We fly mapping and inspection jobs with our own crews and fix our own aircraft, and we need a new six-rotor survey drone that carries 7 kg. Plan on 120 a year across our bases. Keep it to the 1,550 mm class, measured on the motor circle, and to the 28 inch carbon propellers we already stock (10 mm bore, four M3 screws on a 22 mm circle). Our chargers are for 12-cell, 44.4 V lithium polymer packs. With the full payload on it should hover for 15 minutes and land with a fifth of the charge left. All up it has to stay under 25 kg, because of the licence.

It travels in a van. Packed, the body must fit a bay 850 mm square and 600 mm high; there's room beside it for loose pieces. One person rigs it in a field, so rigging it and changing batteries and payload must need no tools, and it must be impossible to fit a rotor where it would turn the wrong way. The pilot has to see from far off which end is the nose. Payloads hang underneath, up to 250 mm high and 300 mm across, need 20 W from the aircraft, and many are cameras that hate vibration.

It works in drizzle and dust, and it gets put down hard: allow for 1 m/s with the full payload, with no damage. If a battery fails in the air, it still has to come home under power. When an arm, a motor or a leg is broken, our people should be able to change it at the base without disturbing the electronics in the body.

---

## What the aircraft has to lift and survive

The mass budget is 11.7 kg ready to fly, so 18.7 kg with payload. Adding up the pieces in the materials below gives an estimated 13.4 kg, so I size the loads at 20.4 kg, or 200 N.

- **Hover:** 200 / 6 = 33 N per rotor.
- **Full thrust:** 70 N per rotor at 3,500 rpm, 420 N in all, 2.1 times the weight.
- **Arm joint:** 70 N × 0.40 m = 28 N m.
- **Landing:** ½ × 20.4 × 1² = 10 J, or 2.5 J per leg. A leg gives an estimated 0.07 mm per newton, so it pushes back with √(2 × 2.5 / 0.00007) ≈ 270 N. With the whole weight on one skid it is 100 N per leg.

The motor circle and propellers fix the plan. Neighbouring rotors stand 775 mm apart, which leaves 64 mm between 711 mm discs.

## Layout choices

| Choice | Taken | Alternative | Why it loses |
|---|---|---|---|
| Arms | plug-in, hand-tightened collar | folding at the same joint | an arm reaches 455 mm past the joint, which is about 413 mm up: folded down it strikes the ground; folded sideways, it strikes its neighbour or sticks out of the 850 mm bay |
| Body | load-bearing closed shell | two flat plates with clamped tubes | still needs a separate rain cover, which carries nothing |
| Batteries | two 11 Ah packs in parallel | one 22 Ah pack | one fault ends the flight, and the 156 A peak exceeds a 90 A plug |
| Landing gear | fixed bow legs | retracting legs | adds drives and joints to repair; the bows already clear the payload |

## A shell that is also the frame

Two halves of 1 mm 5052-H32 are pressed and welded round the waist. The body is about 405 mm across and 95 mm high, with six stubs growing out of it. Where a stub becomes a straight 46 mm tube, 70 N × 0.446 m over a section modulus of 1,560 mm³ gives 20 MPa. The wide roots lead that into the skin. Six ribs tie the hatch's flange to the floor.

The floor is the delicate place, since the legs hang from it. A bonded 1.5 mm stiffener carries their studs and reaches 123 mm from the middle, where the floor begins to curve up.

The lid is PC-ABS, so the two satellite receivers under it see the sky. Both radio aerials go outside, below the metal floor.

## Arms that fit only sockets of their own hand

Each arm is a 38 × 0.7 mm tube in 7075-T6. At its screw and drain holes the bending stress is about 43 MPa on the net section, and roughly three times that at a hole's edge, against a yield near 500 MPa and a fatigue strength near 160 MPa.

A spigot enters a socket 30 mm deep, and power and signal contacts mate inside it. One key stops twist. A second key sits at a different angle for each direction of rotation, so a clockwise arm will not enter an anticlockwise socket. The collar draws the joint home in seven turns and drags on an O-ring against loosening. The two nose arms are red. A white arm in a nose socket would hide the nose from the pilot, so each red arm's second key has an angle that no other arm shares. The nearest two of the four angles are 20° apart, which is 6.3 mm at the keys, where the slot leaves 1 mm of play.

## Rotor drive

| | Needed | Available |
|---|---|---|
| Torque in hover | 2.5 × 33/70 = 1.2 N m | 1.5 N m continuous |
| Torque at full thrust | 2.5 N m | 2.5 N m peak |
| Speed | 3,500 rpm | 100 rpm/V × 44.4 V = 4,440 rpm unloaded |
| Current | 2.5 / 0.095 = 26 A | 60 A controller, 40 A contacts |

The motor drives the propeller directly, so there is no gearbox to service. It runs on two 12 × 24 × 6 mm ball bearings. It sits sunk in a moulded pod with its controller underneath, behind a cap with three screws. Metal sleeves in the pod's web take the motor screws' clamping force, so the nylon doesn't creep under it.

Both hands of propeller fit the same four screws, so a 2 mm pin stands 7 mm out of each rotor cap, 10 mm from the axis for anticlockwise and 13 mm for clockwise. A propeller of the wrong hand, or an undrilled one, stays up on the pin. Its 16 mm screws pass 10 mm of disc and hub, and the 6 mm left don't reach the cap. Each propeller has two 2.5 mm holes for the pin, one towards each blade, which keeps it balanced. There the root keeps about 26 mm of its 32 mm width, against 22 mm beside the bore. Those in stock are to be drilled in a jig, not drawn yet, whose bed follows the blades' twist, so it takes one hand only.

## Payload and landing gear

A cross rests on four rubber dampers on top of the belly plate, and the dovetail receiver hangs from it by four posts. The rubber is pressed, so a torn damper drops nothing. The payload's shoe slides in against a stop. A sprung plunger catches it and a thumb screw clamps it.

The shoe's underside is 287 mm above the ground. At that height the legs stand more than 200 mm out from the middle.

The legs are 14 × 1.5 mm 7075 tube, bent to a bow so that they spring. Each hangs on two M4 studs. The holes in leg block and belly plate are 4.2 mm, close enough for the studs to share the leg's moment.

## Pieces, materials and processes

At 120 aircraft a year most pieces come in hundreds. Press and mould tools pay only for shapes that cutting can't make.

| Pieces | Material | Process | What it asks of the shape |
|---|---|---|---|
| Shell halves | aluminium 5052-H32 | pressed, welded | seam at the waist, rising to each stub's axis |
| Lid | PC-ABS | vacuum formed | open dome, even wall |
| Lid rim, ribs, brackets, ledges, tray, belly plate | phenolic laminate | routed | flat parts, rounded inside corners, tabs |
| Floor stiffener; hanger; clamp discs | 5052; 7075; 6061 | laser cut | flat outlines |
| Sockets, collars, tees; spigots | 6061; 7075 | turned | round bodies, few cross features |
| Motor bases, rotor caps | 6061 | turned, then milled | bearing and centring seats cut on the lathe |
| Pods and caps | PA6-GF30 | injection moulded | draft; a slide for the tube's socket |
| Arm tubes, skids; legs | 7075 tube | sawn; bent | constant section |
| Receiver and shoe | 6061 | milled | dovetail |
| Skid caps, tee feet | EPDM | pressed | parted at the widest line |

Bought: propellers, stators and magnet rings, bearings, controllers, packs, radios, contacts, hinge, latch and dampers.

## Power and leads

Each pack has its own slow 90 A fuse, protection board and anti-spark plug. At the motors' combined peak a plug carries 156 / 2 = 78 A. A round hub in the nose half of the floor shares the supply among six plugs. A 14 AWG pair and a signal pair run through each arm, with slack so the pod's cap comes down with its controller. The payload has its own 0.75 A fuse, good for 33 W at 44.4 V.

If one pack drops out, the other can be left with all 156 A. A single shunt couldn't show that, so the hub has one for each pack. The flight controller then holds the motors to 85 A in all. The other pack's protection board gives it time: it cuts only after 1 s above 90 A, but at once in a short.

## Building and servicing it

The shell is welded, drilled and painted first. Ribs, then the floor frame, go in through the 288 mm hatch. Sockets, legs and belly follow, then electronics, tray and lid. Arms are built on the bench and plugged in, and the propellers go on last.

An arm comes off by hand. A leg's nuts are worked from below, but the belly plate shares its studs: all eight nuts are undone, and the plate must come down 33 mm before the leg's block clears its studs. Led straight from the sealed floor grommet, its lamp and payload leads would hold it up, so they lie in loops above the plate. With the plate down, the lamp's lead has about 59 mm to span 53 mm, and the payload's have over 80 mm to span 58 mm. Nothing in the body is touched.

A changed motor is first run without its propeller, to see that it turns the way its cap's pin stands for.

## Check against the brief

| Target | Verdict |
|---|---|
| 7 kg payload | met on thrust: 420 N against 200 N, though 420 N takes the motors' whole peak torque |
| 1,550 mm circle, 28 inch propellers, 44.4 V | met: 2 × 775 mm; 10 mm pilot, four M3 on 22 mm; 12 cells |
| 15 min hover, a fifth left | to be tested; an estimated 2,000 W at 18.7 kg scales to 2,280 W at 20.4 kg, or 51 A, so 22 Ah × 0.8 / 51 A ≈ 20 min |
| Under 25 kg | met: 18.7 kg budgeted, 20.4 kg estimated |
| Body in 850 × 850 × 600 mm | met: about 750 × 752 × 505 mm |
| No tools for arms, packs, payload | met for arms and packs; to be tested for a 300 mm payload, above which the fingers must reach 106 mm through a 38 mm gap to the thumb screw, and about as far to the plunger; both need longer knobs if one person can't |
| No rotor turning the wrong way | met for whole arms, by the coded keys, and for a propeller changed at the base, by the pin in the rotor cap; a changed motor's phase leads can still be swapped, which only its run without a propeller shows until phase plugs keyed for each direction, still to be designed, prevent it; the drilled hubs' strength and balance are to be tested before release |
| Nose visible from afar | to be tested at the pilots' distances: two red arms, 38 mm thick with 105 mm pods, mark it, and nose lights must be added if they don't show; only the red arms enter the nose sockets, and they enter no others |
| Payload 250 × 300 mm, 20 W | met standing, 37 mm off the ground; clearance while the legs spring in a hard landing to be tested |
| Low vibration at the payload | to be tested; the dampers must be soft enough for 7 kg to swing well below the rotors' 40 Hz in hover |
| Drizzle and dust | to be tested; gasket, O-rings, coated controllers and drains provided, but the motors' bearings are specified as open 6901 and must become sealed ones |
| 1 m/s landing | to be tested; set down level, a leg bends to 270 N × 252 mm / 167 mm³ = 410 MPa against a yield near 500, which 16 J would reach; on one skid first, the floor is likely to yield |
| Home on one pack | met in a steady hover if the failed pack just drops out: 51 A against 90 A; if it shorts, the other's board can cut too, so the hub needs a blocking diode for each pack, which isn't in the model yet; to be tested in gusts, since the pack cuts out at 90 A and the flight controller stops at 85 A, which lifts (85 / 51)^(2/3) = 1.4 times the weight. With a fifth left, 2.2 Ah / 51 A gives only 2.6 min, so the controller must be set to turn for home while either pack alone can still cover the way, which costs range |
| Repairs outside the body | met for an arm, a motor or a leg; the belly plate's leads let it come down the 33 mm that a leg needs |

Weak spots still open:

- The estimated mass is 1.7 kg over budget. The heaviest pieces must be trimmed by that much.
- The floor comes near its yield: an estimated 160 of 190 MPa in a landing at 1.25 m/s, or with the whole weight on one skid. On one skid it yields at 119 N per leg, when the two legs have taken 1 J of a landing's 10 J: the 1.5 mm stiffener must be thickened before release.
- If a rotor fails and its opposite is throttled back, four rotors still lift 280 N, but control of heading is lost. The flight controller must be set to keep the aircraft level then, let it turn and land it at once, which is to be proven over empty ground before release.

design.py (build123d, millimetres) builds the pieces and their assembly, and ends with product, the parts list, where each made piece names the folder of its shop programs. Its other words: bodies: what moves as one, the first standing still; joins: how the copies of a body hold; joints: a tree, each at 0 in the pose drawn; after: joints that move first; holds_by: the pair that keeps a setting, or hand, or load; stops: copies that meet at the end of a range; cables: drawn only; order: each copy with the way it comes from, and how far; show: about six seconds of the product at work; comes_out: pulls right out; carries: the load of its use; yearly: how many are made in a year; spec: the ratings, loads, sizes and flows of such a product; drives: what moves each axis; tools: tool points with their payload; balances: it walks, flies, swims or balances; tolerances: datums, sizes and fits that matter, by piece. Part 1 of 3:

FILE: design.py
"""Six-rotor survey drone: 1,550 mm motor circle, 28 inch propellers, 7 kg payload. The nose points to -y."""
import math
from functools import cache

from build123d import *


# ---- Layout
ARMS = (0, 60, 120, 180, 240, 300)  # bearing of each arm; the last two are the red pair at the nose
BLADES_AT = (87, 139, 39, 89, 151, 31)  # bearing of each parked propeller
HUB_Z, DIHEDRAL, MOTOR_AT = 393, 3, 778  # the arms' axes meet at HUB_Z; MOTOR_AT is measured along them
CORNERS, DIAGONALS = ((1, 1), (1, -1), (-1, 1), (-1, -1)), (45, 135, 225, 315)
BOND = 0.3  # play of a bonded round seat
CLEAR = {2.5: 2.9, 3: 3.4, 4: 4.5}  # clearance holes
THIN, PLATE, THICK = 1.5, 2, 3  # laminate sheets
INSIDE_R = 2  # routed corners

# ---- Shell
WALL = 1  # pressed aluminium
FLOOR_Z, RIM_Z, FLANGE_Z = 346, 441, 434.7
FLOOR_R, FLOOR_BLEND = 144, 75
WAIST, WAIST_BLEND, SHOULDER = (220, 391), 29, 46  # the corner in which belly and shoulder meet, its radius, the shoulder's slope
RECESS_R, RECESS_SLOPE, RECESS_BLEND, HATCH_R = 167.6, 58, 2, 144
STUB_R, STUB_ROOT, STUB_STRAIGHT, STUB_END, STUB_BLEND = 23, (150, 37), 332, 360, 14
STUB_BORE = 2 * (STUB_R - WALL)
STUB_GAP = 0.5  # a jig sets the sockets, and their adhesive fills what the trimmed stubs fall short
SEAM_LEVEL, SEAM_RAMP = 34, (45, 22)  # beside a stub the seam lies level with its axis, then falls to the waist
SWITCH_AT, SWITCH_D = (81, 21), 12  # bearing, and distance down the shoulder
FLOOR_LEAD, FLOOR_GROMMET = (0, 98), (7, 11)  # place; bore and hole
BREATHERS, BREATHER_D = [(66 * i, -24) for i in (1, -1)], 20  # static ports of the barometer, and a way through for air; sheltered by the belly plate
AERIALS, AERIAL_D, AERIAL_L = [(22 * i, 115) for i in (1, -1)], 6.5, 36  # of the radio link and the control receiver, outside the metal

# ---- Lid, hinge and latch
LID_R, LID_H, LID_T, LID_POWER = 166, 50, 1.7, 3
BAND_HALF, BAND_FLANK, BAND_H = 93, 18, 17  # the raised middle band
BAND_RUN, BAND_FADE = 1.6, 0.25  # in lid radii: it rises from the nose, and sinks into the rim
RIM_R, RIM_T = (143, 165.5), PLATE
GASKET_R, GASKET_T = (144.5, 149.5), 6
HINGE_W, HINGE_AT, KNUCKLE_R, LEAF_T, LEAF_END = 40, (-171.5, 438.4), 3.2, 1.5, 150
LID_OPENS = 178.8  # the open lid lies on the two front stubs, and bears a hand on its far edge
BACKING_T, KEEPER_T = 5, 2
HINGE_SCREWS = [(x, -157) for x in (-15, 15)]
ACCESS_D = 6  # lets a screw through to the leaf behind; plugged in the lid's rim
RIM_SCREWS = [(x, y) for y in (-154, 154) for x in (-7, 7)]
LATCH_W, LATCH_SCREWS, LATCH_PIVOT, BAIL_AT, BAIL_D = 10, (14, 22), (29, 4), (172.3, 443), 2
BRIDGE_POSTS, BRIDGE_POST_H, BRIDGE_SIZE = [(14 * i, 122 * j) for i, j in CORNERS], 14, (40, 256)
GNSS_Y, GNSS_D, GNSS_H = 58, 46, 14

# ---- Inner structure
RIB_AT, RIB_TOP_W, RIB_W, RIB_TAB = 150.5, 52, 34, 12
RIB_BEVEL, RIB_LAND = 30, 0.1  # its foot lies on the sloping floor
BRACKET_R, TAB_R, TOE_R, TOE_H = (118, 141), (126, 136), (110, 119), 6
TAB_PLAY, TAB_RELIEF, PASTE = 0.3, 1.1, 0.15  # epoxy paste takes up what the pressed floor strays under a bracket
STIFFENER, STIFFENER_ARM = (174, 140), (123, 14)
LEDGE_Z, LEDGE_R, LEDGE_SPAN = 376.5, (121, 141), 68
STUD_R, TRAY_STUD_AT, PLATE_STUD_AT = 131, 30, 65  # the bearings repeat in each quarter
TRAY_Z, TRAY_FRONT = LEDGE_Z + PLATE, -107
DECK_Z = FLOOR_Z + WALL + THIN
PACK, PACK_GAP, STRAP_Y, STRAP_W, STRAP_T = (91, 200, 64), 2, 55, 20, 1.2
XT90_AT, XT90, XT90_POLES, XT90_EARS = (26, -122), (21, 10), 5.5, 14
TRAY_POST_H = TRAY_Z - DECK_Z  # it carries the packs' inner edges
PACK_STOP, STOP_TABS, STOP_TAB_W, PACK_PLAY = (150, 10), (-55, 0, 55), 24, 0.5

# ---- Electronics
BOARD_T, BOARD_POST_H = 1.6, 10
BOARD_Z = DECK_Z + BOARD_POST_H
HUB_AT, HUB_R, HUB_HOLES = (0, -50), 41, ((-16, 31), (16, 31), (0, -36))
HUB_PLUGS = (0, 35, 145, 180, 215, 325)  # bearing of the plug that feeds each arm
HUB_LUGS = [(i * x, y) for i in (1, -1) for x, y in ((8, -34), (16.5, -29))]  # plus from each pack, then minus
HUB_TAPS = ((-5.5, 40), (5.5, 40))  # regulator feed and current sense
XT60, XT60_FROM, XT60_POLES, XT60_PINS_AT = (16, 16, 8), 30, 3.6, 30.6
REG_AT, REG_SIZE, REG_HOLES = (-51, 44), (46, 72), [(19 * i, 32 * j) for i, j in CORNERS]
REG_PLUGS = {"in": (3.9, -36), "5 V": (12, -36), "radio": (-7, 36), "payload": (7, 36)}  # their mouths
PAD, PAD_T = (34, 24), 3
CONTROLLER_AT, CONTROLLER = (0, 39), (39, 58, 17)
RADIO_AT, RADIO = (49, 45), (48, 68, 21)
RECEIVER_AT, RECEIVER = (34, 97), (36, 24, 12)
PAYLOAD_SOCKET_AT, PAYLOAD_SOCKET, LAMP_AT = (-42, 86), (16, 16, 15), (0, 93)  # the socket lies on the belly plate and faces aft, above the payload

# ---- Arm coupling; the socket's sizes run from the stub's end, the spigot's from its flange
FIT_D, FIT_PLAY, INSERT_BORE = 36, 0.07, 32  # H8/e7 before anodising
MOUTH_D, MOUTH_DEEP, MOUTH_RAMP = 37, 10, 20  # the keys' slots lie in this wider land, which the O-ring passes unsqueezed
INSERT_PLAY, INSERT_KEY = 0.1, (4, 17.5)  # a key on each contact insert clocks it: its keyway's width, and how far it reaches from the axis
INSERT_NOTCH = 2
THREAD_D, THREAD_PITCH, THREAD_RELIEF_D = 44, 1.5, 41.5
THREAD_UNDER, THREAD_OVER = 0.08, 0.06  # 6e on the socket and 6G in the collar leave 0.1 of play after anodising
SOCKET_BACK, SOCKET_STEP, SOCKET_FLANGE, SOCKET_THREAD, SOCKET_NOSE = -25.5, -18.5, 1.5, 4, 14.5
SOCKET_WAIST_D, SOCKET_WAIST = 39.5, (-17, -6)  # between the two bonded lands
SPIGOT_NOSE, SPIGOT_FLANGE, SPIGOT_TAIL = -30, 2.5, 35
SPIGOT_BORE, SPIGOT_BAND = 29.6, (-11, 26)  # the thick band that holds the key and the tube's screws
SEAL_CORD, SEAL_AT, SEAL_W, SEAL_ROOT_D = 1.5, -24, 2, 33.5
KEY_D, KEY_L, KEY_AT, KEY_SLOT = 3, 6, -7, (3.1, 9)  # the key enters its slot 2 mm before the contacts meet
HANDS = [1, -1] * 3  # 1: the rotor turns anticlockwise
CODES = [*HANDS[:4], 2, -2]  # the red pair at the nose has codes of its own
KEYS, CODE_SLOT = {1: (180, 90), -1: (180, 315), 2: (180, 120), -2: (180, 70)}, 4  # a second, looser key codes hand and colour: no arm enters a socket of another code, however it is turned
DRAIN_D = 3  # under the tube at its low end, 7 mm below the contacts
PIN_HOLE_D = KEY_D - 0.03  # reamed for a press fit
SPIGOT_AT = STUB_END + SOCKET_NOSE
STUB_SCREW_AT, TUBE_SCREW_AT, RING_SCREWS = 338.5, 396, (60, 120, 240, 300)
COLLAR_D, COLLAR_FROM, COLLAR_TO, FLUTES, FLUTE_D, FLUTE_DEEP, FLUTE_L = 50, 361.8, 380, 20, 5, 0.8, 14
COLLAR_SKIRT = 2.2  # plain bore that drags on the O-ring
POWER_PINS, SIGNAL_PINS = ((4, -4), (4, 4)), ((-5, -1.5), (-5, 1.5))
TUBE_D, TUBE_WALL, TUBE_FROM = 38, 0.7, SPIGOT_AT + SPIGOT_FLANGE

# ---- Pod; its sizes and the motor's run from where the arm's axis meets the rotor's
POD_TOP, POD_FOOT, POD_BOTTOM = 34, -23, -29
POD_RIM_R, POD_WAIST_R, POD_EDGE = 49.5, 52.3, 1.5
POD_FOOT_R = POD_WAIST_R - (POD_WAIST_R - POD_RIM_R) * (POD_FOOT / POD_TOP) ** 2
NECK_D, NECK_FROM, NECK_BLEND, TUBE_STOP = 43.5, -78, 6, -50.5
TUBE_SOCKET_D = TUBE_D + BOND + 0.5  # at its mouth: it is drafted
WEB_Z, WEB_HOLE_D = (4, 7), 20
WEB_VENTS, VENT_R, VENT_D = (60, 120, 180, 240, 300), 35, 13
LEAD_HOLE_Z, LEAD_HOLE_D, LEAD_SEAL_SQUEEZE = -9, 15, 0.7
LEAD_SEAL_HOLES = ((2.6, -1.8, 3.4), (-2.6, -1.8, 3.4), (0, 2.6, 1.8))  # across, up and diameter
SLEEVE = (4.2, 7, 11, 1)  # bore, shank, flange and its thickness: the motor's screws clamp metal, not the web
POD_PIN_AT, POD_PIN_HOLE_D = -65, KEY_D + 0.1  # a bonded dowel clocks the pod on its tube
CAP_BOSSES, CAP_BOSS_R, BOSS_D, PILOT_D, CAP_T = (30, 150, 270), 42, 6, 2.4, 1.2
GROMMET = (9, VENT_D)  # bore and hole
ESC, ESC_AT = (52, 32, 18), -3
DRAFT = 1

# ---- Motor, an 81 x 8 outrunner with 36 slots and 42 poles
BEARING, JOURNAL_FIT, HOUSING_PLAY = (12, 24, 6), 0.005, 0.02  # 6901 with C3 clearance, on k5; the outer rings slide in H7, and their adhesive sets once the end screw is tight
SPACER_L, SPACER_D = 6, 15
BASE_Z, BASE_TOP, BASE_FOOT_D, BASE_LIP_D, MOTOR_PCD = WEB_Z[1], 26.5, 48, 21, 40
BASE_WINDOW_R, BASE_SPOKE, CAP_WINDOW_R, SPOKE_FILLET = (15, 28), 8, (17.5, 40), 3.5
STATOR_PLAY = 0.06  # of the bonded seats of stator and magnet ring
STATOR_Z, STATOR_D, STATOR_BORE, STATOR_SEAT_D, SLOTS, POLES = (18, 26), 81, 60, 64, 36, 42
ROTOR_D, RING_BORE, RING_Z = 89, 85, (16.5, 29.5)
CAP_SPIGOT, CAP_ROOF, CAP_TOP, CAP_BOSS_D, SPOKES, SPOKE_W = 27.5, 31, 34, 31, 5, 10
SHAFT_HEAD_D, SHAFT_HEAD_H, PILOT, SHAFT_TOP, SHAFT_BORE = 15, 2, 10, 52, (8, 30)
CAP_BORE, SHAFT_PRESS = 12.5, 0.04  # the end screw also clamps the cap under the shaft's head
JOURNAL_D, HOUSING_D = BEARING[0] + JOURNAL_FIT, BEARING[1] + HOUSING_PLAY
END_WASHER = (5.3, 15, 1.2)

# ---- Propeller, bought in carbon and ready balanced, 28 inches with a pitch of 10.5: 70 N at 3,500 rpm. Rows: radius, y and z of the leading edge, y and z of the trailing edge, thickness, how square the section is
BLADE = [(0, 16, 4, -16, 4, 7, 1), (18, 16, 4, -16, 4, 7, 1), (38, 16, 5.5, -17, 2.5, 6.5, 0.6), (62, 18, 8, -25, -2, 5.4, 0.15),
         (92, 23, 11.5, -36, -9, 4.4, 0), (122, 25, 12, -37, -8.5, 4.1, 0), (170, 24, 11.5, -32, -3, 3.7, 0), (230, 20, 10, -25, 1.5, 3.1, 0),
         (290, 16, 9, -18, 4, 2.5, 0), (338, 12, 8.5, -12, 5.5, 1.9, 0), (355.5, 9, 8.5, -10, 6.3, 1.7, 0)]
CAMBER, BLADE_EDGE = 0.035, 1
PROP_Z, PROP_HUB_D, PROP_HUB_H, PROP_PCD, DISC_T = 40, 30, 8, 22, 2
PILOT_PLAY = 0.02
HAND_PIN, HAND_PIN_OUT, HAND_PIN_AT, HAND_PIN_PLAY = (2, 14), 7, {1: 10, -1: -13}, 0.5  # a pin in the rotor cap keeps off propellers of the other hand: their screws don't reach the cap

# ---- Landing gear
LEG_D, LEG_WALL, LEG_BLOCK = 14, 1.5, (44, 18, 18)
LEG_Z = FLOOR_Z - LEG_BLOCK[2] / 2
LEG_ROOT, LEG_SPLAY, LEG_STRAIGHT, LEG_BOLTS = (44, 52), 11, 50, (10, 34)
LEG_HOLE_D, LEG_HOLE_ZONE = 4.2, 0.13  # size and true position: close on the studs, which carry the leg's moment in shear between floor and belly plate
LEG_BENDS = ((52, 190), (25, 400))  # angle, radius
SKID_D, SKID_WALL, SKID_HALF, SKID_Z = 10, 1, 368, 12
TEE_D, TEE_BELOW, TEE_ABOVE, TEE_SPIGOT, FERRULE = 17, 8, 8, 20, (17, 10)
TEE_EDGE, TEE_FOOT_RIM = 1.8, -5.8  # the rubber foot under each tee is round about the skid's axis
TEE_HOLLOW = (8, 18)
SKID_CAP_D, SKID_CAP_L, SKID_CAP_WIDEST, SKID_CAP_SOCKET, SKID_CAP_BORE = 2 * SKID_Z, 32, 13, 24, SKID_D - 0.6
BELLY_R, BELLY_Z = 106, FLOOR_Z - LEG_BLOCK[2] - THICK

# ---- Payload mount
# A cross rests on four dampers on top of the belly plate, and the receiver hangs from it by posts that pass the plate: the rubber is pressed, and nothing falls if it tears.
DAMPER_R, DAMPER_D, DAMPER_H, DAMPER_STUD, DAMPER_TAP = 70, 15, 10, 10, 4
DAMPERS = [(DAMPER_R, 0), (0, DAMPER_R), (-DAMPER_R, 0), (0, -DAMPER_R)]
HANGER_T, HANGER_ARM, HANGER_Z = 2.5, 20, BELLY_Z + THICK + DAMPER_H
POSTS, POST_H, POST_STUD, POST_HOLE_D = [(27 * i, 20 * j) for i, j in CORNERS], 30, 8, 13
MOUNT, DOVETAIL_W, DOVETAIL_H, DOVETAIL_ANGLE, DOVETAIL_PLAY = (70, 68, 11), 38, 7, 60, 0.1
MOUNT_Z = HANGER_Z - POST_H - MOUNT[2]
MOUNT_CORNER, MOUNT_WINDOW, MOUNT_FLARE = 6, (28, 48, 6), (21, 8)  # the mouth's half width, and the length of its flare
SHOE_L, SHOE_H, SHOE_HOLES, SHOE_WINDOW = 56, 17, [(10 * i, 18 * j) for i, j in CORNERS], (20, 26, 5)
SHOE_NOSE, SHOE_RAMP, LEAD_IN = 13, 2, 30  # both ends narrow to this half width, and their tops fall so far, at this angle
SHOE_NOTCH, NOTCH_R = 5.2, 1.05  # on both flanks, so that screw and catch hold the shoe either way round
STOP_PIN_Y, LOCK_Z = -(SHOE_L + KEY_D) / 2, 4.3
CATCH_THREAD, CATCH_L, CATCH_PIN, CATCH_STROKE = 5, 16, 3, 4  # a sprung plunger, which the shoe's nose pushes back
SHOE_NECK = DOVETAIL_W - 2 * DOVETAIL_H / math.tan(math.radians(DOVETAIL_ANGLE))

ON_BASE = (Align.CENTER, Align.CENTER, Align.MIN)
UNDER = (Align.CENTER, Align.CENTER, Align.MAX)


# ================================================================ Geometry
def tan(degrees):
    return math.tan(math.radians(degrees))


def polar(r, angle):
    return r * math.cos(math.radians(angle)), r * math.sin(math.radians(angle))


def near(shape, x, y):
    return shape.vertices().sort_by_distance((x, y, 0))[0]


def arm(bearing):
    """An arm's frame: x along its tube from the middle of the aircraft, z along its rotor."""
    return Pos(0, 0, HUB_Z) * Rot(0, 0, bearing) * Rot(0, -DIHEDRAL, 0)


def axial(bearing, distance):
    """A place on an arm for a round piece: z outward along the tube, x down."""
    return arm(bearing) * Pos(distance, 0, 0) * Rot(0, 90, 0)


def radial(angle, r, z=0):
    """A place on a round piece, with z pointing out of it."""
    return Pos(0, 0, z) * Rot(0, 0, angle) * Pos(r, 0, 0) * Rot(0, 90, 0)


def pod(bearing):
    return arm(bearing) * Pos(MOTOR_AT, 0, 0)


def rotor(bearing):
    return pod(bearing) * Rot(0, 0, BLADES_AT[ARMS.index(bearing)] - bearing)


def shoulder(bearing, down):
    """A place on the shell's shoulder: x down the slope, z out of it."""
    lip = WAIST[0] - (RIM_Z - WAIST[1]) / tan(SHOULDER)
    return Rot(0, 0, bearing) * Pos(lip, 0, RIM_Z) * Rot(0, SHOULDER, 0) * Pos(down, 0, 0)


BELLY_SLOPE = math.degrees(math.atan2(WAIST[1] - FLOOR_Z, WAIST[0] - FLOOR_R))
FLAT_R = FLOOR_R - FLOOR_BLEND * tan(BELLY_SLOPE / 2)


def floor_at(r):
    """Height of the shell's inner floor."""
    return FLOOR_Z + FLOOR_BLEND - math.sqrt((FLOOR_BLEND - WALL) ** 2 - max(r - FLAT_R, 0) ** 2)


def leg(i, j):
    return Pos(i * LEG_ROOT[0], j * LEG_ROOT[1], LEG_Z) * Rot(0, 0, 90 - 90 * i + i * j * LEG_SPLAY)


def leg_reach():
    """How far out the leg's axis meets the skid's, the length of its last straight, and its slope there."""
    out, down, slope = LEG_STRAIGHT, 0, 0
    for angle, radius in LEG_BENDS:
        (c0, s0), (c1, s1) = polar(radius, slope), polar(radius, slope + angle)
        out, down, slope = out + s1 - s0, down + c0 - c1, slope + angle
    rest = LEG_Z - SKID_Z - down
    return out + rest / tan(slope), rest / polar(1, slope)[1], slope


LEG_OUT, LEG_SHIN, LEG_SLOPE = leg_reach()
SKID_X = LEG_ROOT[0] + polar(LEG_OUT, LEG_SPLAY)[0]
TEE_SKEW = math.degrees(math.asin(polar(1, LEG_SLOPE)[0] * polar(1, LEG_SPLAY)[1]))
LEG_BOLT_PLACES = [(i * (LEG_ROOT[0] + polar(s, LEG_SPLAY)[0]), j * (LEG_ROOT[1] + polar(s, LEG_SPLAY)[1])) for i, j in CORNERS for s in LEG_BOLTS]
BOARD_POSTS = [(at[0] + x, at[1] + y) for at, holes in ((HUB_AT, HUB_HOLES), (REG_AT, REG_HOLES)) for x, y in holes]
FLOOR_SCREWS = [*BOARD_POSTS, (0, 0)]
TRAY_STUDS = [polar(STUD_R, 90 - 90 * i + i * j * TRAY_STUD_AT) for i, j in CORNERS]
PLATE_STUDS = [polar(STUD_R, 90 - 90 * i - i * PLATE_STUD_AT) for i in (1, -1)]
STUDS = TRAY_STUDS + PLATE_STUDS
MOTOR_SCREWS = [polar(MOTOR_PCD / 2, a) for a in DIAGONALS]
PROP_SCREWS = [polar(PROP_PCD / 2, a) for a in DIAGONALS]
CAP_SCREWS = [polar(CAP_BOSS_R, a) for a in CAP_BOSSES]
XT90_SCREWS = [(i * XT90_AT[0] + k * XT90_EARS, XT90_AT[1]) for i in (1, -1) for k in (1, -1)]


def foot(i, j):
    """Where a leg meets its skid: z up the leg, x along the skid away from the middle."""
    end = Plane(leg(i, j) * Pos(LEG_OUT, 0, SKID_Z - LEG_Z) * Rot(0, LEG_SLOPE - 90, 0))
    along = Vector(0, j, 0)
    return Plane(end.origin, x_dir=along - end.z_dir * along.dot(end.z_dir), z_dir=end.z_dir).location


def eased(rows, steps):
    """More rows between the given ones, on curves that never overshoot them."""
    rates = [[(v - u) / (b[0] - a[0]) for u, v in zip(a, b)] for a, b in zip(rows, rows[1:])]
    slopes = [rates[0], *([2 * p * q / (p + q) if p * q > 0 else 0 for p, q in zip(a, b)] for a, b in zip(rates, rates[1:])), rates[-1]]
    out = []
    for k in range(len(rows) - 1):
        h = rows[k + 1][0] - rows[k][0]
        for t in (i / steps for i in range(steps)):
            out.append(tuple((1 + 2 * t) * (1 - t) ** 2 * a + t * (1 - t) ** 2 * h * p + t * t * (3 - 2 * t) * b + t * t * (t - 1) * h * q
                             for a, b, p, q in zip(rows[k], rows[k + 1], slopes[k], slopes[k + 1])))
    return out + [rows[-1]]


def turned(*outline):
    """A body of revolution about z from its (diameter, z) corners; a third number chamfers that corner."""
    with BuildPart() as p:
        with BuildSketch(Plane.XZ) as section:
            Polygon(*[(c[0] / 2, c[1]) for c in outline], align=None)
            for d, z, *edge in outline:
                if edge:
                    chamfer(near(section, d / 2, z), edge[0])
        revolve(axis=Axis.Z)
    return p.part


def windows(radii, count, spoke, corner):
    """The openings between the spokes of a wheel; one spoke lies along +x."""
    with BuildSketch() as s:
        Circle(radii[1])
        Circle(radii[0], mode=Mode.SUBTRACT)
        with PolarLocations(radii[1], count):
            Rectangle(2 * radii[1], spoke, mode=Mode.SUBTRACT)
        ends = [v for v in s.vertices() if len([e for e in s.edges().filter_by(GeomType.LINE) if e.distance_to(v) < 1e-6])]
        fillet(ends, corner)
    return s.sketch


# ================================================================ Shell and lid
@cache
def hull(wall):
    """The outside of the shell before it is trimmed, shut at the hatch and the stubs; with a wall, the room inside it."""
    crown_z = RIM_Z + 40
    heel = (FLOOR_R - wall * tan(BELLY_SLOPE / 2), FLOOR_Z + wall)
    shift = polar(wall / polar(1, (BELLY_SLOPE + SHOULDER) / 2)[1], 180 + (BELLY_SLOPE - SHOULDER) / 2)
    waist = (WAIST[0] + shift[0], WAIST[1] + shift[1])
    crown = (waist[0] - (crown_z - waist[1]) / tan(SHOULDER), crown_z)
    lip = (RECESS_R + wall * tan(RECESS_SLOPE / 2), RIM_Z - wall)
    step = (lip[0] - (RIM_Z - FLANGE_Z) / tan(RECESS_SLOPE), FLANGE_Z - wall)
    with BuildPart() as stub:
        with BuildSketch():
            with BuildLine():
                side = Polyline((STUB_END + 4, STUB_R - wall), (STUB_STRAIGHT, STUB_R - wall), (STUB_ROOT[0], STUB_ROOT[1] - wall), (STUB_ROOT[0], 0), (STUB_END + 4 + STUB_R - wall, 0))
                RadiusArc(side @ 0, side @ 1, STUB_R - wall)
            make_face()
        revolve(axis=Axis.X)
    with BuildPart() as p:
        with BuildSketch(Plane.XZ.rotated((0, 0, 30))) as section:
            Polygon((0, heel[1]), heel, waist, crown, (0, crown_z), align=None)
            fillet(near(section, *heel), FLOOR_BLEND - wall)
            fillet(near(section, *waist), WAIST_BLEND - wall)
        revolve(axis=Axis.Z)
        for bearing in ARMS:
            add(arm(bearing) * Rot(90, 0, 0) * stub.part)
        fillet([e for e in p.edges().filter_by(GeomType.BSPLINE) if math.hypot(e.center().X, e.center().Y) < WAIST[0]], STUB_BLEND + wall)
        with BuildSketch(Plane.XZ.rotated((0, 0, 30))) as recess:  # the lid's rim and gasket lie in this step
            Polygon((0, step[1]), step, lip, (WAIST[0], lip[1]), (WAIST[0], crown_z), (0, crown_z), align=None)
            fillet(near(recess, *step), RECESS_BLEND + wall)
            fillet(near(recess, *lip), RECESS_BLEND + WALL - wall)
        revolve(axis=Axis.Z, mode=Mode.SUBTRACT)
        for side, width in ((-1, HINGE_W + 3), (1, LATCH_W + 10)):  # notches for the hinge and for the latch's keeper
            with BuildSketch(Plane.XZ.offset(-side * RECESS_R)) as notch:
                with Locations((0, FLANGE_Z - wall)):
                    Trapezoid(width + 2 * wall + 4, 12, 80, rotation=180, align=(Align.CENTER, Align.MAX))
                fillet(notch.vertices().group_by(Axis.Y)[0], 1.5 + wall)
            extrude(amount=20, both=True, mode=Mode.SUBTRACT)
    return p.part


SEAM_Z = WAIST[1] + polar(WAIST_BLEND / polar(1, (BELLY_SLOPE + SHOULDER) / 2)[1], (SHOULDER - BELLY_SLOPE) / 2)[1]
PRESS_R = STUB_END + 70


@cache
def below_seam():
    """All that lies under the seam of the two halves, which runs round the waist and rises to the axis of each stub."""
    with BuildPart() as p:
        with Locations((0, 0, SEAM_Z)):
            Cylinder(PRESS_R, RIM_Z - FLOOR_Z, align=UNDER)
        for bearing in ARMS:
            with BuildSketch(arm(bearing) * Plane.YZ.offset(STUB_ROOT[0]).location):
                half = [(SEAM_LEVEL, 0), (SEAM_LEVEL + SEAM_RAMP[0], -SEAM_RAMP[1])]
                Polygon(*[(-y, z) for y, z in half], *half[::-1], align=None)
            extrude(amount=PRESS_R - STUB_ROOT[0] - 10)
    return p.part


def shell_half(side, holes):
    with BuildPart() as p:
        add(hull(0))
        add(hull(WALL), mode=Mode.SUBTRACT)
        with Locations(*[axial(bearing, STUB_END - STUB_GAP) for bearing in ARMS]):
            Cylinder(STUB_R + 2, 2 * STUB_R, align=ON_BASE, mode=Mode.SUBTRACT)
        add(below_seam(), mode=Mode.INTERSECT if side < 0 else Mode.SUBTRACT)
        for d in sorted({d for _, d in holes}):
            with Locations(*[place for place, size in holes if size == d]):
                Cylinder(d / 2, 6 * WALL, mode=Mode.SUBTRACT)
    return p.part


def make_shell():  # the lower half; the seam is dressed flush under the paint
    return shell_half(-1, stub_holes(-1) + floor_holes())


def make_shell_top():
    with BuildPart() as p:
        add(shell_half(1, stub_holes(1) + top_holes()))
        with BuildSketch(Plane.XY.offset(FLANGE_Z)):
            Circle(HATCH_R)
            with PolarLocations(RIB_AT + THIN / 2, len(ARMS), 30):  # for the ribs' tabs, outside the gasket
                SlotCenterToCenter(RIB_TAB, THIN + TAB_PLAY, rotation=90)
        extrude(amount=2 * WALL, both=True, mode=Mode.SUBTRACT)
    return p.part


def stub_holes(side):
    """Each hole is its place on the outside, with z pointing out, and its diameter."""
    return [(axial(b, STUB_SCREW_AT) * radial(a, STUB_R), CLEAR[3]) for b in ARMS for a in RING_SCREWS if side * polar(1, a)[0] < 0]


def floor_holes():
    sizes = ((FLOOR_SCREWS, CLEAR[3]), (LEG_BOLT_PLACES, CLEAR[4]), ([FLOOR_LEAD], FLOOR_GROMMET[1]), (BREATHERS, BREATHER_D), (AERIALS, AERIAL_D))
    return [(Pos(x, y, FLOOR_Z) * Rot(180, 0, 0), d) for places, d in sizes for x, y in places]


def top_holes():
    return [*[(Pos(x, y, FLANGE_Z), CLEAR[3]) for x, y in HINGE_SCREWS], *[(shoulder(90, down), CLEAR[3]) for down in LATCH_SCREWS], (shoulder(*SWITCH_AT), SWITCH_D + BOND)]


def lid_height(x, y):
    step = lambda t: (t := min(max(t, 0), 1)) * t * (3 - 2 * t)
    r = math.hypot(x, y) / LID_R
    crown = LID_H * (1 - r ** LID_POWER) if r < 1 else LID_H * LID_POWER * (1 - r)
    band = BAND_H * step((BAND_HALF - abs(x)) / BAND_FLANK + 0.5) * step((y / LID_R + 1) / BAND_RUN)
    return crown + band * step((1 - r) / BAND_FADE)


@cache
def dome(wall, skirt=0):
    """The lid as a solid on its rim, or with a wall the room under it; a skirt carries the surface on below the rim."""
    def height(x, y):
        return lid_height(x, y) - wall * math.hypot(1, lid_height(x + 0.5, y) - lid_height(x - 0.5, y), lid_height(x, y + 0.5) - lid_height(x, y - 0.5))
    reach, inner, outer = LID_R + 18, BAND_HALF - BAND_FLANK / 2, BAND_HALF + BAND_FLANK / 2
    knots, sections = (-reach, -outer, -inner, inner, outer, reach), []
    for y in (reach * k / 20 for k in range(-20, 21)):
        top = [Edge.make_spline([(x := a + (b - a) * k / 10, y, height(x, y)) for k in range(11)], parameters=list(range(11))) for a, b in zip(knots, knots[1:])]
        corners = [top[-1] @ 1, (reach, y, -2 * LID_R), (-reach, y, -2 * LID_R), top[0] @ 0]
        sections.append(Wire(top + [Edge.make_line(a, b) for a, b in zip(corners, corners[1:])]))
    with BuildPart() as p:
        add(Solid.make_loft(sections))
        split(bisect_by=Plane.XY.offset(-skirt), keep=Keep.TOP)
    return p.part


def make_lid():
    with BuildPart() as p:
        add(dome(0))
        add(dome(LID_T, 1), mode=Mode.SUBTRACT)
    return p.part


def drilled(places, d):
    """Round holes, to be taken out of a sketch."""
    with BuildSketch() as s:
        with Locations(*places):
            Circle(d / 2)
    return s.sketch


def make_lid_rim():
    with BuildSketch() as opening:
        Circle(RIM_R[0])
        with Locations(*[(0, j * RIM_R[0]) for j in (1, -1)]):
            RectangleRounded(BRIDGE_SIZE[0] + 2, 2 * (RIM_R[0] - BRIDGE_POSTS[0][1] + 7), 5, mode=Mode.SUBTRACT)
        fillet([v for v in opening.vertices() if abs(v.Y) > RIM_R[0] - 5], 14)
    with BuildPart() as p:
        with BuildSketch():
            Circle(RIM_R[1])
            add(opening.sketch, mode=Mode.SUBTRACT)
            add(drilled(RIM_SCREWS + BRIDGE_POSTS, CLEAR[3]), mode=Mode.SUBTRACT)
            add(drilled(HINGE_SCREWS, ACCESS_D), mode=Mode.SUBTRACT)
        extrude(amount=RIM_T)
    return p.part


def make_receiver_bridge():
    with BuildPart() as p:
        with BuildSketch():
            RectangleRounded(*BRIDGE_SIZE, 6)
            SlotOverall(60, 24, rotation=90, mode=Mode.SUBTRACT)
            with Locations(*[(0, j * (GNSS_Y + GNSS_D)) for j in (1, -1)]):
                Circle(11, mode=Mode.SUBTRACT)
            add(drilled(BRIDGE_POSTS, CLEAR[3]), mode=Mode.SUBTRACT)
        extrude(amount=THIN)
    return p.part


def make_gasket():  # drawn free: the lid squeezes it by 28%, which takes 46 N in soft foam of 10 kPa
    with BuildPart() as p:
        with BuildSketch():
            Circle(GASKET_R[1])
            Circle(GASKET_R[0], mode=Mode.SUBTRACT)
        extrude(amount=GASKET_T)
    return p.part


def backing(size, holes):
    with BuildPart() as p:
        with BuildSketch():
            RectangleRounded(*size, 3)
            add(drilled(holes, 3), mode=Mode.SUBTRACT)
        extrude(amount=BACKING_T)
    return p.part


HINGE_TAPS, LATCH_TAPS = [(x, 0) for x, _ in HINGE_SCREWS], [(down - sum(LATCH_SCREWS) / 2, 0) for down in LATCH_SCREWS]


def make_hinge_backing():
    return backing((HINGE_W, 9), HINGE_TAPS)


def make_latch_backing():
    return backing((16, 8), LATCH_TAPS)


# ================================================================ Inner structure
RIB_FOOT_Z = floor_at(math.hypot(RIB_AT + RIB_LAND, RIB_W / 2))
CEILING_Z = FLANGE_Z - WALL - BOND / 2


def tab_reliefs(tabs, y):
    """Let the shoulders beside routed tabs seat; each tab is its two edges."""
    return drilled([(x + side * (TAB_RELIEF - 0.1), y) for tab in tabs for x, side in zip(tab, (-1, 1))], 2 * TAB_RELIEF)


def make_wall_rib():
    """Its tab goes into the hatch's flange; its foot then swings out until it wedges on the rising floor, whatever the shell's height."""
    high = CEILING_Z - RIB_FOOT_Z
    with BuildPart() as p:
        with BuildSketch() as s:
            half = [(RIB_W / 2, 0), (RIB_W / 2, high - 20), (RIB_TOP_W / 2, high - 7), (RIB_TOP_W / 2, high)]
            with BuildLine():
                sides = Polyline(*half, *[(-x, y) for x, y in half[::-1]])
                ThreePointArc(sides @ 0, (0, floor_at(RIB_AT + RIB_LAND) - RIB_FOOT_Z), sides @ 1)
            make_face()
            fillet([v for v in s.vertices() if 1 < v.Y < high - 1], 5)
            with Locations((0, high)):
                Rectangle(RIB_TAB, 2 * WALL)
            add(tab_reliefs([(-RIB_TAB / 2, RIB_TAB / 2)], high), mode=Mode.SUBTRACT)
            with Locations((0, high / 2)):
                with GridLocations(0, high / 3 - 2, 1, 3):
                    RectangleRounded(RIB_W - 12, high / 3 - 8, 3, mode=Mode.SUBTRACT)
        extrude(amount=THIN)
        face = p.faces().sort_by(Axis.Z)[-1]
        chamfer(face.edges().sort_by(Axis.Y)[0], (THIN - RIB_LAND) * tan(RIB_BEVEL), THIN - RIB_LAND, reference=face)
    return p.part


def make_ledge_bracket():
    """In its sketch x is the distance from the aircraft's middle and y the height. One tab stands in the floor stiffener, one in the ledge."""
    (inner, outer), toe, heel = BRACKET_R, TOE_R[0] - 4, STIFFENER_ARM[0] + 1
    tab_top, tab_foot = LEDGE_Z + PLATE - TAB_PLAY, DECK_Z - THIN + TAB_PLAY
    sole = [(r, floor_at(r) + PASTE) for r in (heel + 2, (heel + outer) / 2, outer)]
    with BuildPart() as p:
        with BuildSketch() as s:
            with BuildLine():
                ThreePointArc(*sole)
                Polyline(sole[-1], (outer, LEDGE_Z), (TAB_R[1], LEDGE_Z), (TAB_R[1], tab_top), (TAB_R[0], tab_top), (TAB_R[0], LEDGE_Z), (inner, LEDGE_Z), (inner, DECK_Z + 2 * TOE_H),
                         (toe, DECK_Z + TOE_H), (toe, DECK_Z), (TOE_R[0], DECK_Z), (TOE_R[0], tab_foot), (TOE_R[1], tab_foot), (TOE_R[1], DECK_Z), (heel, DECK_Z), sole[0])
            make_face()
            fillet(near(s, inner, DECK_Z + 2 * TOE_H), INSIDE_R)
            with Locations(((inner + outer) / 2, LEDGE_Z - 13)):
                RectangleRounded(outer - inner - 12, 14, 4, mode=Mode.SUBTRACT)
            add([tab_reliefs([TAB_R], LEDGE_Z), tab_reliefs([TOE_R], DECK_Z)], mode=Mode.SUBTRACT)
        extrude(amount=THIN)
    return p.part


def make_ledge():
    with BuildPart() as p:
        with BuildSketch() as s:
            Circle(LEDGE_R[1])
            Circle(LEDGE_R[0], mode=Mode.SUBTRACT)
            Polygon((0, 0), polar(4 * LEDGE_R[1], -LEDGE_SPAN), polar(4 * LEDGE_R[1], LEDGE_SPAN), align=None, mode=Mode.INTERSECT)
            fillet([v for v in s.vertices() if abs(v.Y) > 1], INSIDE_R)
            with PolarLocations(sum(TAB_R) / 2, 3, -60, 120, endpoint=True):
                SlotCenterToCenter(TAB_R[1] - TAB_R[0], THIN + TAB_PLAY, mode=Mode.SUBTRACT)
            add(drilled([polar(STUD_R, j * a) for a in (TRAY_STUD_AT, PLATE_STUD_AT) for j in (1, -1)], CLEAR[3]), mode=Mode.SUBTRACT)
        extrude(amount=PLATE)
    return p.part


def make_floor_stiffener():
    """It ties the legs' studs together, its two wings carry their load out to where the floor curves up, and its six arms place the ledge brackets."""
    reach, width = STIFFENER_ARM
    with BuildPart() as p:
        with BuildSketch() as s:
            Rectangle(*STIFFENER)
            with PolarLocations(reach, len(ARMS)):
                Rectangle(2 * reach, width)
            for i in (1, -1):  # each wing fills the room between three arms
                Polygon((0, 0), *[polar(3 * i * reach, j * ARMS[1]) for j in (-1, 1)], align=None)
            Circle(reach, mode=Mode.INTERSECT)
            for (x, y), size in (((0, -STIFFENER[1] / 2), (14, 46)), ((RECEIVER_AT[0], STIFFENER[1] / 2), (PAD[0], 78)), ((REG_AT[0], STIFFENER[1] / 2), (REG_SIZE[0] + 6, 26))):
                with Locations((x, y)):  # tongues under the hub, the control receiver and the regulator board
                    Rectangle(*size)
            for (x, y), size in (*[((x * 0.8, y), (56, 32)) for x, y in BREATHERS], ((REG_AT[0], 30), (56, 22)), ((0, 16), (40, 16)), ((52, 14), (50, 12))):
                with Locations((x, y)):
                    RectangleRounded(*size, 5, mode=Mode.SUBTRACT)
            with PolarLocations(sum(TOE_R) / 2, len(ARMS)):
                SlotCenterToCenter(TOE_R[1] - TOE_R[0], THIN + TAB_PLAY, mode=Mode.SUBTRACT)
            add(drilled(LEG_BOLT_PLACES, 4), mode=Mode.SUBTRACT)
            add(drilled(FLOOR_SCREWS, CLEAR[3]), mode=Mode.SUBTRACT)
        extrude(amount=THIN)
    return p.part


STRAP_X, STOP_Y = PACK[0] + PACK_GAP / 2, PACK[1] / 2 + PACK_PLAY + THICK / 2


def make_battery_tray():
    with BuildPart() as p:
        with BuildSketch() as s:
            Circle(LEDGE_R[1])
            with Locations((0, TRAY_FRONT - LEDGE_R[1])):
                Rectangle(2 * LEDGE_R[1], 2 * LEDGE_R[1], mode=Mode.SUBTRACT)
            fillet([v for v in s.vertices() if v.Y < -1], 5)
            with GridLocations(26, 0, 4, 1):
                SlotOverall(84, 13, rotation=90, mode=Mode.SUBTRACT)
            with Locations(*[(0, j * 76) for j in (1, -1)]):
                with GridLocations(58, 16, 2, 3):
                    SlotOverall(46, 7, mode=Mode.SUBTRACT)
            with Locations(*[(i * 88, 0) for i in (1, -1)]):
                with GridLocations(18, 0, 3, 1):
                    SlotOverall(56, 8, rotation=90, mode=Mode.SUBTRACT)
            with Locations(*[(i * (STRAP_X + 2), j * STRAP_Y) for i, j in CORNERS]):
                SlotOverall(STRAP_W + 5, 4, rotation=90, mode=Mode.SUBTRACT)
            with Locations((0, LEDGE_R[0])):  # finger hole
                SlotOverall(44, 18, mode=Mode.SUBTRACT)
            with Locations(*[(x, j * STOP_Y) for x in STOP_TABS for j in (1, -1)]):
                SlotCenterToCenter(STOP_TAB_W, THICK + TAB_PLAY, mode=Mode.SUBTRACT)
            add(drilled(TRAY_STUDS, CLEAR[3]), mode=Mode.SUBTRACT)
        extrude(amount=PLATE)
    return p.part


def make_pack_stop():
    """One stands before the packs and one behind them, tabbed into the tray."""
    with BuildPart() as p:
        with BuildSketch() as s:
            Rectangle(*PACK_STOP, align=(Align.CENTER, Align.MIN))
            fillet(s.vertices().group_by(Axis.Y)[-1], 5)
            with Locations(*[(x, 0) for x in STOP_TABS]):
                Rectangle(STOP_TAB_W, 2 * (PLATE - TAB_PLAY))
            add(tab_reliefs([(x - STOP_TAB_W / 2, x + STOP_TAB_W / 2) for x in STOP_TABS], 0), mode=Mode.SUBTRACT)
        extrude(amount=THICK)
    return p.part


def make_plug_plate():
    with BuildPart() as p:
        with BuildSketch() as s:
            Circle(LEDGE_R[1])
            with Locations((0, TRAY_FRONT - 1 - 25)):
                Rectangle(144, 50, mode=Mode.INTERSECT)
            fillet([v for v in s.vertices() if abs(v.X) > 1], 3)
            with Locations(*[(i * XT90_AT[0], XT90_AT[1]) for i in (1, -1)]):
                RectangleRounded(XT90[0] + 0.4, XT90[1] + 0.4, INSIDE_R, mode=Mode.SUBTRACT)
            add(drilled(XT90_SCREWS, CLEAR[2.5]), mode=Mode.SUBTRACT)
            add(drilled(PLATE_STUDS, CLEAR[3]), mode=Mode.SUBTRACT)
        extrude(amount=THICK)
    return p.part


def make_module_pad():
    with BuildPart() as p:
        with BuildSketch():
            RectangleRounded(*PAD, 3)
        extrude(amount=PAD_T)
    return p.part


def make_power_hub():
    with BuildPart() as p:
        with BuildSketch():
            Circle(HUB_R)
            add(drilled(HUB_HOLES, 3.2), mode=Mode.SUBTRACT)
            add(drilled(HUB_LUGS, 4.4), mode=Mode.SUBTRACT)
            for bearing in HUB_PLUGS:
                add(drilled([(XT60_PINS_AT, k * XT60_POLES) for k in (1, -1)], 2.7), rotation=bearing, mode=Mode.SUBTRACT)
        extrude(amount=BOARD_T)
    return p.part


def make_regulator_board():
    with BuildPart() as p:
        with BuildSketch():
            RectangleRounded(*REG_SIZE, 3)
            add(drilled(REG_HOLES, 3.2), mode=Mode.SUBTRACT)
        extrude(amount=BOARD_T)
    return p.part


# ================================================================ Arm
MOUTH_FLOOR = SOCKET_NOSE - MOUTH_DEEP
RAMP_FOOT = MOUTH_FLOOR - (MOUTH_D - FIT_D) / 2 / tan(MOUTH_RAMP)


def socket(code):
    seat = STUB_BORE - BOND
    with BuildPart() as p:
        add(turned((INSERT_BORE, SOCKET_BACK), (seat, SOCKET_BACK, 0.8), (seat, SOCKET_WAIST[0]), (SOCKET_WAIST_D, SOCKET_WAIST[0]), (SOCKET_WAIST_D, SOCKET_WAIST[1]), (seat, SOCKET_WAIST[1]),
                   (seat, 0), (2 * STUB_R, 0), (2 * STUB_R, SOCKET_FLANGE), (THREAD_RELIEF_D, SOCKET_FLANGE), (THREAD_RELIEF_D, SOCKET_THREAD), (THREAD_D, SOCKET_THREAD), (THREAD_D, SOCKET_NOSE, 1),
                   (MOUTH_D, SOCKET_NOSE, 0.6), (MOUTH_D, MOUTH_FLOOR), (FIT_D, RAMP_FOOT), (FIT_D, SOCKET_STEP), (INSERT_BORE, SOCKET_STEP)))
        for angle, width in zip(KEYS[code], (KEY_SLOT[0], CODE_SLOT)):  # the keys' slots
            with Locations(Rot(0, 0, angle) * Pos(FIT_D / 2, 0, SOCKET_NOSE)):
                Box(12, width, KEY_SLOT[1], align=UNDER, mode=Mode.SUBTRACT)
        Box(INSERT_KEY[1], INSERT_KEY[0], -2 * SOCKET_BACK, align=(Align.MIN, Align.CENTER, Align.CENTER), mode=Mode.SUBTRACT)  # the receptacle's keyway
        with Locations(*[radial(a, FIT_D / 2, STUB_SCREW_AT - STUB_END) for a in RING_SCREWS]):
            Cylinder(3 / 2, 10, mode=Mode.SUBTRACT)
    return p.part


def make_socket():
    return socket(1)


def make_clockwise_socket():
    return socket(-1)


def make_nose_socket():
    return socket(2)


def make_clockwise_nose_socket():
    return socket(-2)


SPIGOT_LAND = 0.5 - MOUTH_DEEP


def spigot(code):
    nose, land, tail = FIT_D - FIT_PLAY, MOUTH_D - FIT_PLAY, TUBE_D - 2 * TUBE_WALL - BOND
    groove = (SEAL_AT - SEAL_W / 2, SEAL_AT + SEAL_W / 2)
    with BuildPart() as p:
        add(turned((INSERT_BORE, SPIGOT_NOSE, 0.3), (nose, SPIGOT_NOSE, 0.8), (nose, groove[0]), (SEAL_ROOT_D, groove[0]), (SEAL_ROOT_D, groove[1]), (nose, groove[1]),
                   (nose, SPIGOT_LAND - 1), (land, SPIGOT_LAND), (land, 0), (THREAD_RELIEF_D, 0), (THREAD_RELIEF_D, SPIGOT_FLANGE), (tail, SPIGOT_FLANGE), (tail, SPIGOT_TAIL, 0.8),
                   (INSERT_BORE, SPIGOT_TAIL), (INSERT_BORE, SPIGOT_BAND[1]), (SPIGOT_BORE, SPIGOT_BAND[1], 0.5), (SPIGOT_BORE, SPIGOT_BAND[0], 0.5), (INSERT_BORE, SPIGOT_BAND[0])))
        with Locations(*[radial(a, FIT_D / 2, KEY_AT) for a in KEYS[code]]):
            Cylinder(PIN_HOLE_D / 2, 8, mode=Mode.SUBTRACT)
        with Locations(*[radial(a, FIT_D / 2, TUBE_SCREW_AT - SPIGOT_AT) for a in RING_SCREWS]):
            Cylinder(3 / 2, 8, mode=Mode.SUBTRACT)
        with Locations(radial(0, FIT_D / 2, TUBE_SCREW_AT - SPIGOT_AT)):
            Cylinder(DRAIN_D / 2, 8, mode=Mode.SUBTRACT)
        with Locations((FIT_D / 2, 0, SPIGOT_NOSE)):  # the notch for the plug's key
            Box(8, INSERT_KEY[0], INSERT_NOTCH, align=ON_BASE, mode=Mode.SUBTRACT)
    return p.part


def make_spigot():
    return spigot(1)


def make_clockwise_spigot():
    return spigot(-1)


def make_nose_spigot():
    return spigot(2)


def make_clockwise_nose_spigot():
    return spigot(-2)


COLLAR_L, COLLAR_LIP, COLLAR_RELIEF = COLLAR_TO - COLLAR_FROM, TUBE_FROM - COLLAR_FROM, SPIGOT_AT - COLLAR_FROM


def make_collar():
    with BuildPart() as p:
        add(turned((THREAD_D, 0, 0.5), (COLLAR_D, 0, 0.5), (COLLAR_D, COLLAR_L, 1), (TUBE_D + 0.6, COLLAR_L), (TUBE_D + 0.6, COLLAR_LIP),
                   (THREAD_D + 0.4, COLLAR_LIP), (THREAD_D + 0.4, COLLAR_RELIEF), (THREAD_D, COLLAR_RELIEF)))
        with BuildSketch(Plane.XY.offset(COLLAR_L)):
            with PolarLocations((COLLAR_D + FLUTE_D) / 2 - FLUTE_DEEP, FLUTES):
                Circle(FLUTE_D / 2)
        extrude(amount=-FLUTE_L, mode=Mode.SUBTRACT)
    return p.part


TUBE_L = MOTOR_AT + TUBE_STOP - TUBE_FROM


def make_arm_tube():
    with BuildPart() as p:
        with BuildSketch():
            Circle(TUBE_D / 2)
            Circle(TUBE_D / 2 - TUBE_WALL, mode=Mode.SUBTRACT)
        extrude(amount=TUBE_L)
        with Locations(*[radial(a, TUBE_D / 2, TUBE_SCREW_AT - TUBE_FROM) for a in RING_SCREWS]):
            Cylinder(CLEAR[3] / 2, 6, mode=Mode.SUBTRACT)
        with Locations(radial(0, TUBE_D / 2, MOTOR_AT + POD_PIN_AT - TUBE_FROM)):
            Cylinder(POD_PIN_HOLE_D / 2, 6, mode=Mode.SUBTRACT)
        with Locations(radial(0, TUBE_D / 2, TUBE_SCREW_AT - TUBE_FROM)):
            Cylinder(DRAIN_D / 2 + 0.5, 6, mode=Mode.SUBTRACT)
    return p.part


def cone(d, z0, z1, at=(0, 0), draft=DRAFT):
    """A drafted pin or boss: d across at z0, narrower toward z1."""
    thin = d - 2 * abs(z1 - z0) * tan(draft)
    return Pos(*at) * turned((0, z0), (d, z0), (thin, z1), (0, z1))


@cache
def pod_outside():
    """Barrel and neck as one solid; both are widest in the plane of the tube's axis."""
    with BuildPart() as p:
        with BuildSketch(Plane.XZ):
            with BuildLine():
                side = ThreePointArc((POD_RIM_R, POD_TOP), (POD_WAIST_R, 0), (POD_RIM_R, -POD_TOP))
                Polyline(side @ 0, (0, POD_TOP), (0, -POD_TOP), side @ 1)
            make_face()
        revolve(axis=Axis.Z)
        with BuildSketch(Plane.YZ.offset(NECK_FROM).rotated((90, 0, 0))):
            Circle(NECK_D / 2)
        extrude(amount=-NECK_FROM - POD_FOOT_R / 2)
        fillet(p.edges().filter_by(GeomType.BSPLINE), NECK_BLEND)
        fillet(p.edges().sort_by(Axis.X)[0], 1.8)
        split(bisect_by=Plane.XY.offset(POD_FOOT), keep=Keep.TOP)
    return p.part


@cache
def pod_hollows():
    """The motor's well with the holes in its floor, the controller's bay, and the tube's socket."""
    with BuildPart() as well:
        add(cone(2 * (POD_RIM_R - POD_EDGE), POD_TOP, WEB_Z[1], draft=0.6))
        fillet(well.edges().group_by(Axis.Z)[0], 1.5)
        for at, d in (((0, 0), WEB_HOLE_D), *[(at, SLEEVE[1]) for at in MOTOR_SCREWS], *[(polar(VENT_R, a), VENT_D) for a in (0, *WEB_VENTS)]):
            add(Pos(*at) * turned((0, WEB_Z[0]), (d, WEB_Z[0]), (d, WEB_Z[1]), (0, WEB_Z[1])))
        for at in CAP_SCREWS:
            add(cone(BOSS_D - 2, WEB_Z[1], POD_FOOT + 10, at))
    with BuildPart() as bay:
        add(cone(2 * (POD_FOOT_R - POD_EDGE), POD_FOOT, WEB_Z[0], draft=0.6))
        fillet(bay.edges().group_by(Axis.Z)[-1], 1.5)
        for at in CAP_SCREWS:
            add(cone(BOSS_D + 0.6, WEB_Z[0], POD_FOOT, at, draft=0.6), mode=Mode.SUBTRACT)
            add(cone(PILOT_D + 0.1, POD_FOOT, POD_FOOT + 10, at, draft=0.6))
    with BuildPart() as socket:
        add(Rot(0, 90, 0) * cone(TUBE_SOCKET_D, NECK_FROM, TUBE_STOP, draft=0.5))
        add(Pos(0, 0, LEAD_HOLE_Z) * Rot(0, 90, 0) * cone(LEAD_HOLE_D, TUBE_STOP, TUBE_STOP + 6))
    return well.part, bay.part, socket.part


def make_pod():
    with BuildPart() as p:
        add(pod_outside())
        for hollow in pod_hollows():
            add(hollow, mode=Mode.SUBTRACT)
        with Locations((POD_PIN_AT, 0, -NECK_D / 2)):
            Cylinder(POD_PIN_HOLE_D / 2, 8, mode=Mode.SUBTRACT)
    return p.part

def pod_cap_body(wall):
    with BuildPart() as p:
        with BuildSketch(Plane.XZ) as section:
            Polygon((0, POD_BOTTOM + wall), (POD_FOOT_R - 1.2 - wall, POD_BOTTOM + wall), (POD_FOOT_R - wall, POD_FOOT), (0, POD_FOOT), align=None)
            fillet(near(section, POD_FOOT_R, POD_BOTTOM), 6 - wall)
        revolve(axis=Axis.Z)
    return p.part


@cache
def pod_cap_hollows():
    """The dish with its vents and screw holes, and the pockets for the screws' heads."""
    with BuildPart() as dish:
        add(pod_cap_body(CAP_T))
        for at in CAP_SCREWS:
            add(cone(BOSS_D + 2.8, POD_BOTTOM, POD_FOOT, at, draft=2), mode=Mode.SUBTRACT)
            add(Pos(*at) * turned((0, POD_FOOT - 1.6), (3.2, POD_FOOT - 1.6), (3.2, POD_FOOT), (0, POD_FOOT)))
        with BuildSketch(Plane.XY.offset(POD_BOTTOM)):
            with Locations(*[(0, j * 26) for j in (1, -1)]):
                with GridLocations(8, 0, 6, 1):
                    SlotOverall(14, 3, rotation=90)
        extrude(amount=CAP_T)
    return dish.part, [cone(BOSS_D + 0.4, POD_BOTTOM, POD_FOOT - 1.6, at, draft=2) for at in CAP_SCREWS]


def make_pod_cap():
    dish, pockets = pod_cap_hollows()
    with BuildPart() as p:
        add(pod_cap_body(0))
        add([dish, *pockets], mode=Mode.SUBTRACT)
    return p.part


# ================================================================ Motor and propeller
BEARINGS_Z = (BASE_Z, BASE_Z + BEARING[2] + SPACER_L)
BEARING_TOP = BEARINGS_Z[1] + BEARING[2]
SHAFT_END, SHAFT_HEAD_Z = BASE_Z + 0.3, PROP_Z - SHAFT_HEAD_H - 0.1
BASE_TAP_DEEP, SHAFT_TAP_DEEP = 9, 9


def make_motor_base():
    with BuildPart() as p:
        add(turned((HOUSING_D, BASE_Z, 0.4), (BASE_FOOT_D, BASE_Z, 0.5), (BASE_FOOT_D, STATOR_Z[0] - 2), (STATOR_SEAT_D, STATOR_Z[0] - 2), (STATOR_SEAT_D, STATOR_Z[0]),
                   (STATOR_BORE - STATOR_PLAY, STATOR_Z[0]), (STATOR_BORE - STATOR_PLAY, BASE_TOP, 0.5), (BASE_LIP_D, BASE_TOP), (BASE_LIP_D, BEARING_TOP), (HOUSING_D, BEARING_TOP)))
        with BuildSketch():
            add(windows(BASE_WINDOW_R, len(DIAGONALS), BASE_SPOKE, SPOKE_FILLET), rotation=DIAGONALS[0])
        extrude(amount=BASE_TOP, mode=Mode.SUBTRACT)
        with BuildSketch():
            add(drilled(MOTOR_SCREWS, 4))
        extrude(amount=BASE_Z + BASE_TAP_DEEP, mode=Mode.SUBTRACT)
        with BuildSketch():
            add(drilled(MOTOR_SCREWS, 3.3))
        extrude(amount=BASE_TOP, mode=Mode.SUBTRACT)
    return p.part


def make_rotor_cap():  # with its ring, shaft and hand pin it is balanced to G6.3 by epoxy putty under the rim; the putty is left out
    spigot = RING_BORE - STATOR_PLAY
    with BuildPart() as p:
        add(turned((CAP_BORE, CAP_ROOF), (STATOR_D, CAP_ROOF), (STATOR_D, CAP_SPIGOT), (spigot, CAP_SPIGOT, 0.3), (spigot, RING_Z[1]), (ROTOR_D, RING_Z[1]), (ROTOR_D, CAP_TOP, 1),
                   (CAP_BOSS_D, CAP_TOP), (CAP_BOSS_D, PROP_Z, 0.3), (SHAFT_HEAD_D + 0.5, PROP_Z), (SHAFT_HEAD_D + 0.5, SHAFT_HEAD_Z), (CAP_BORE, SHAFT_HEAD_Z, 0.3)))
        with BuildSketch():
            add(windows(CAP_WINDOW_R, SPOKES, SPOKE_W, SPOKE_FILLET))
            add(drilled(PROP_SCREWS, 3))
            add(drilled([(x, 0) for x in HAND_PIN_AT.values()], HAND_PIN[0] - 0.03))  # one cap serves both hands
        extrude(amount=PROP_Z, mode=Mode.SUBTRACT)
    return p.part


def make_motor_shaft():
    head_top, floor = SHAFT_HEAD_Z + SHAFT_HEAD_H, SHAFT_TOP - SHAFT_BORE[1]
    with BuildPart() as p:
        add(turned((5, SHAFT_END), (JOURNAL_D, SHAFT_END, 0.5), (JOURNAL_D, CAP_ROOF), (CAP_BORE + SHAFT_PRESS, CAP_ROOF + 1), (CAP_BORE + SHAFT_PRESS, SHAFT_HEAD_Z),
                   (SHAFT_HEAD_D, SHAFT_HEAD_Z), (SHAFT_HEAD_D, head_top), (PILOT - PILOT_PLAY, head_top), (PILOT - PILOT_PLAY, SHAFT_TOP, 0.3), (SHAFT_BORE[0], SHAFT_TOP), (SHAFT_BORE[0], floor),
                   (4.2, floor - (SHAFT_BORE[0] - 4.2) / 2 / tan(70)), (4.2, SHAFT_END + SHAFT_TAP_DEEP), (5, SHAFT_END + SHAFT_TAP_DEEP)))
    return p.part


def sleeve(bore, outside, length):
    with BuildPart() as p:
        with BuildSketch():
            Circle(outside / 2)
            Circle(bore / 2, mode=Mode.SUBTRACT)
        extrude(amount=length)
    return p.part


def make_inner_spacer():
    return sleeve(BEARING[0] + 0.2, SPACER_D, SPACER_L)


def make_outer_spacer():
    return sleeve(BASE_LIP_D, BEARING[1] - 0.2, SPACER_L)


def make_clamp_disc():
    with BuildPart() as p:
        add(sleeve(PILOT + 0.3, PROP_HUB_D, DISC_T))
        with Locations(*PROP_SCREWS):
            Hole(3.2 / 2)
    return p.part


def blade_edges(row, side, hand):
    """Upper and lower line of a blade's section, each from the edge at +y to the edge at -y."""
    r, front_y, front_z, back_y, back_z, thick, square = row
    chord, lines = math.hypot(front_y - back_y, front_z - back_z), []
    for face in (1, -1):
        points = []
        for k in range(13):
            u, bulge = (1 - math.cos(k * math.pi / 12)) / 2, math.sin(k * math.pi / 12) * (0 < k < 12)
            foil = (thick - BLADE_EDGE) * 2.6 * math.sqrt(u) * (1 - u) + BLADE_EDGE * bulge ** 0.4
            half = (square * thick * bulge ** 0.4 + (1 - square) * foil) / 2
            z = front_z + (back_z - front_z) * u + (1 - square) * CAMBER * chord * 4 * u * (1 - u) + face * half
            points.append(Vector(side * r, side * hand * (front_y + (back_y - front_y) * u), z))
        lines.append(Edge.make_spline(points[::side * hand], parameters=[k / 12 for k in range(13)]))
    return lines
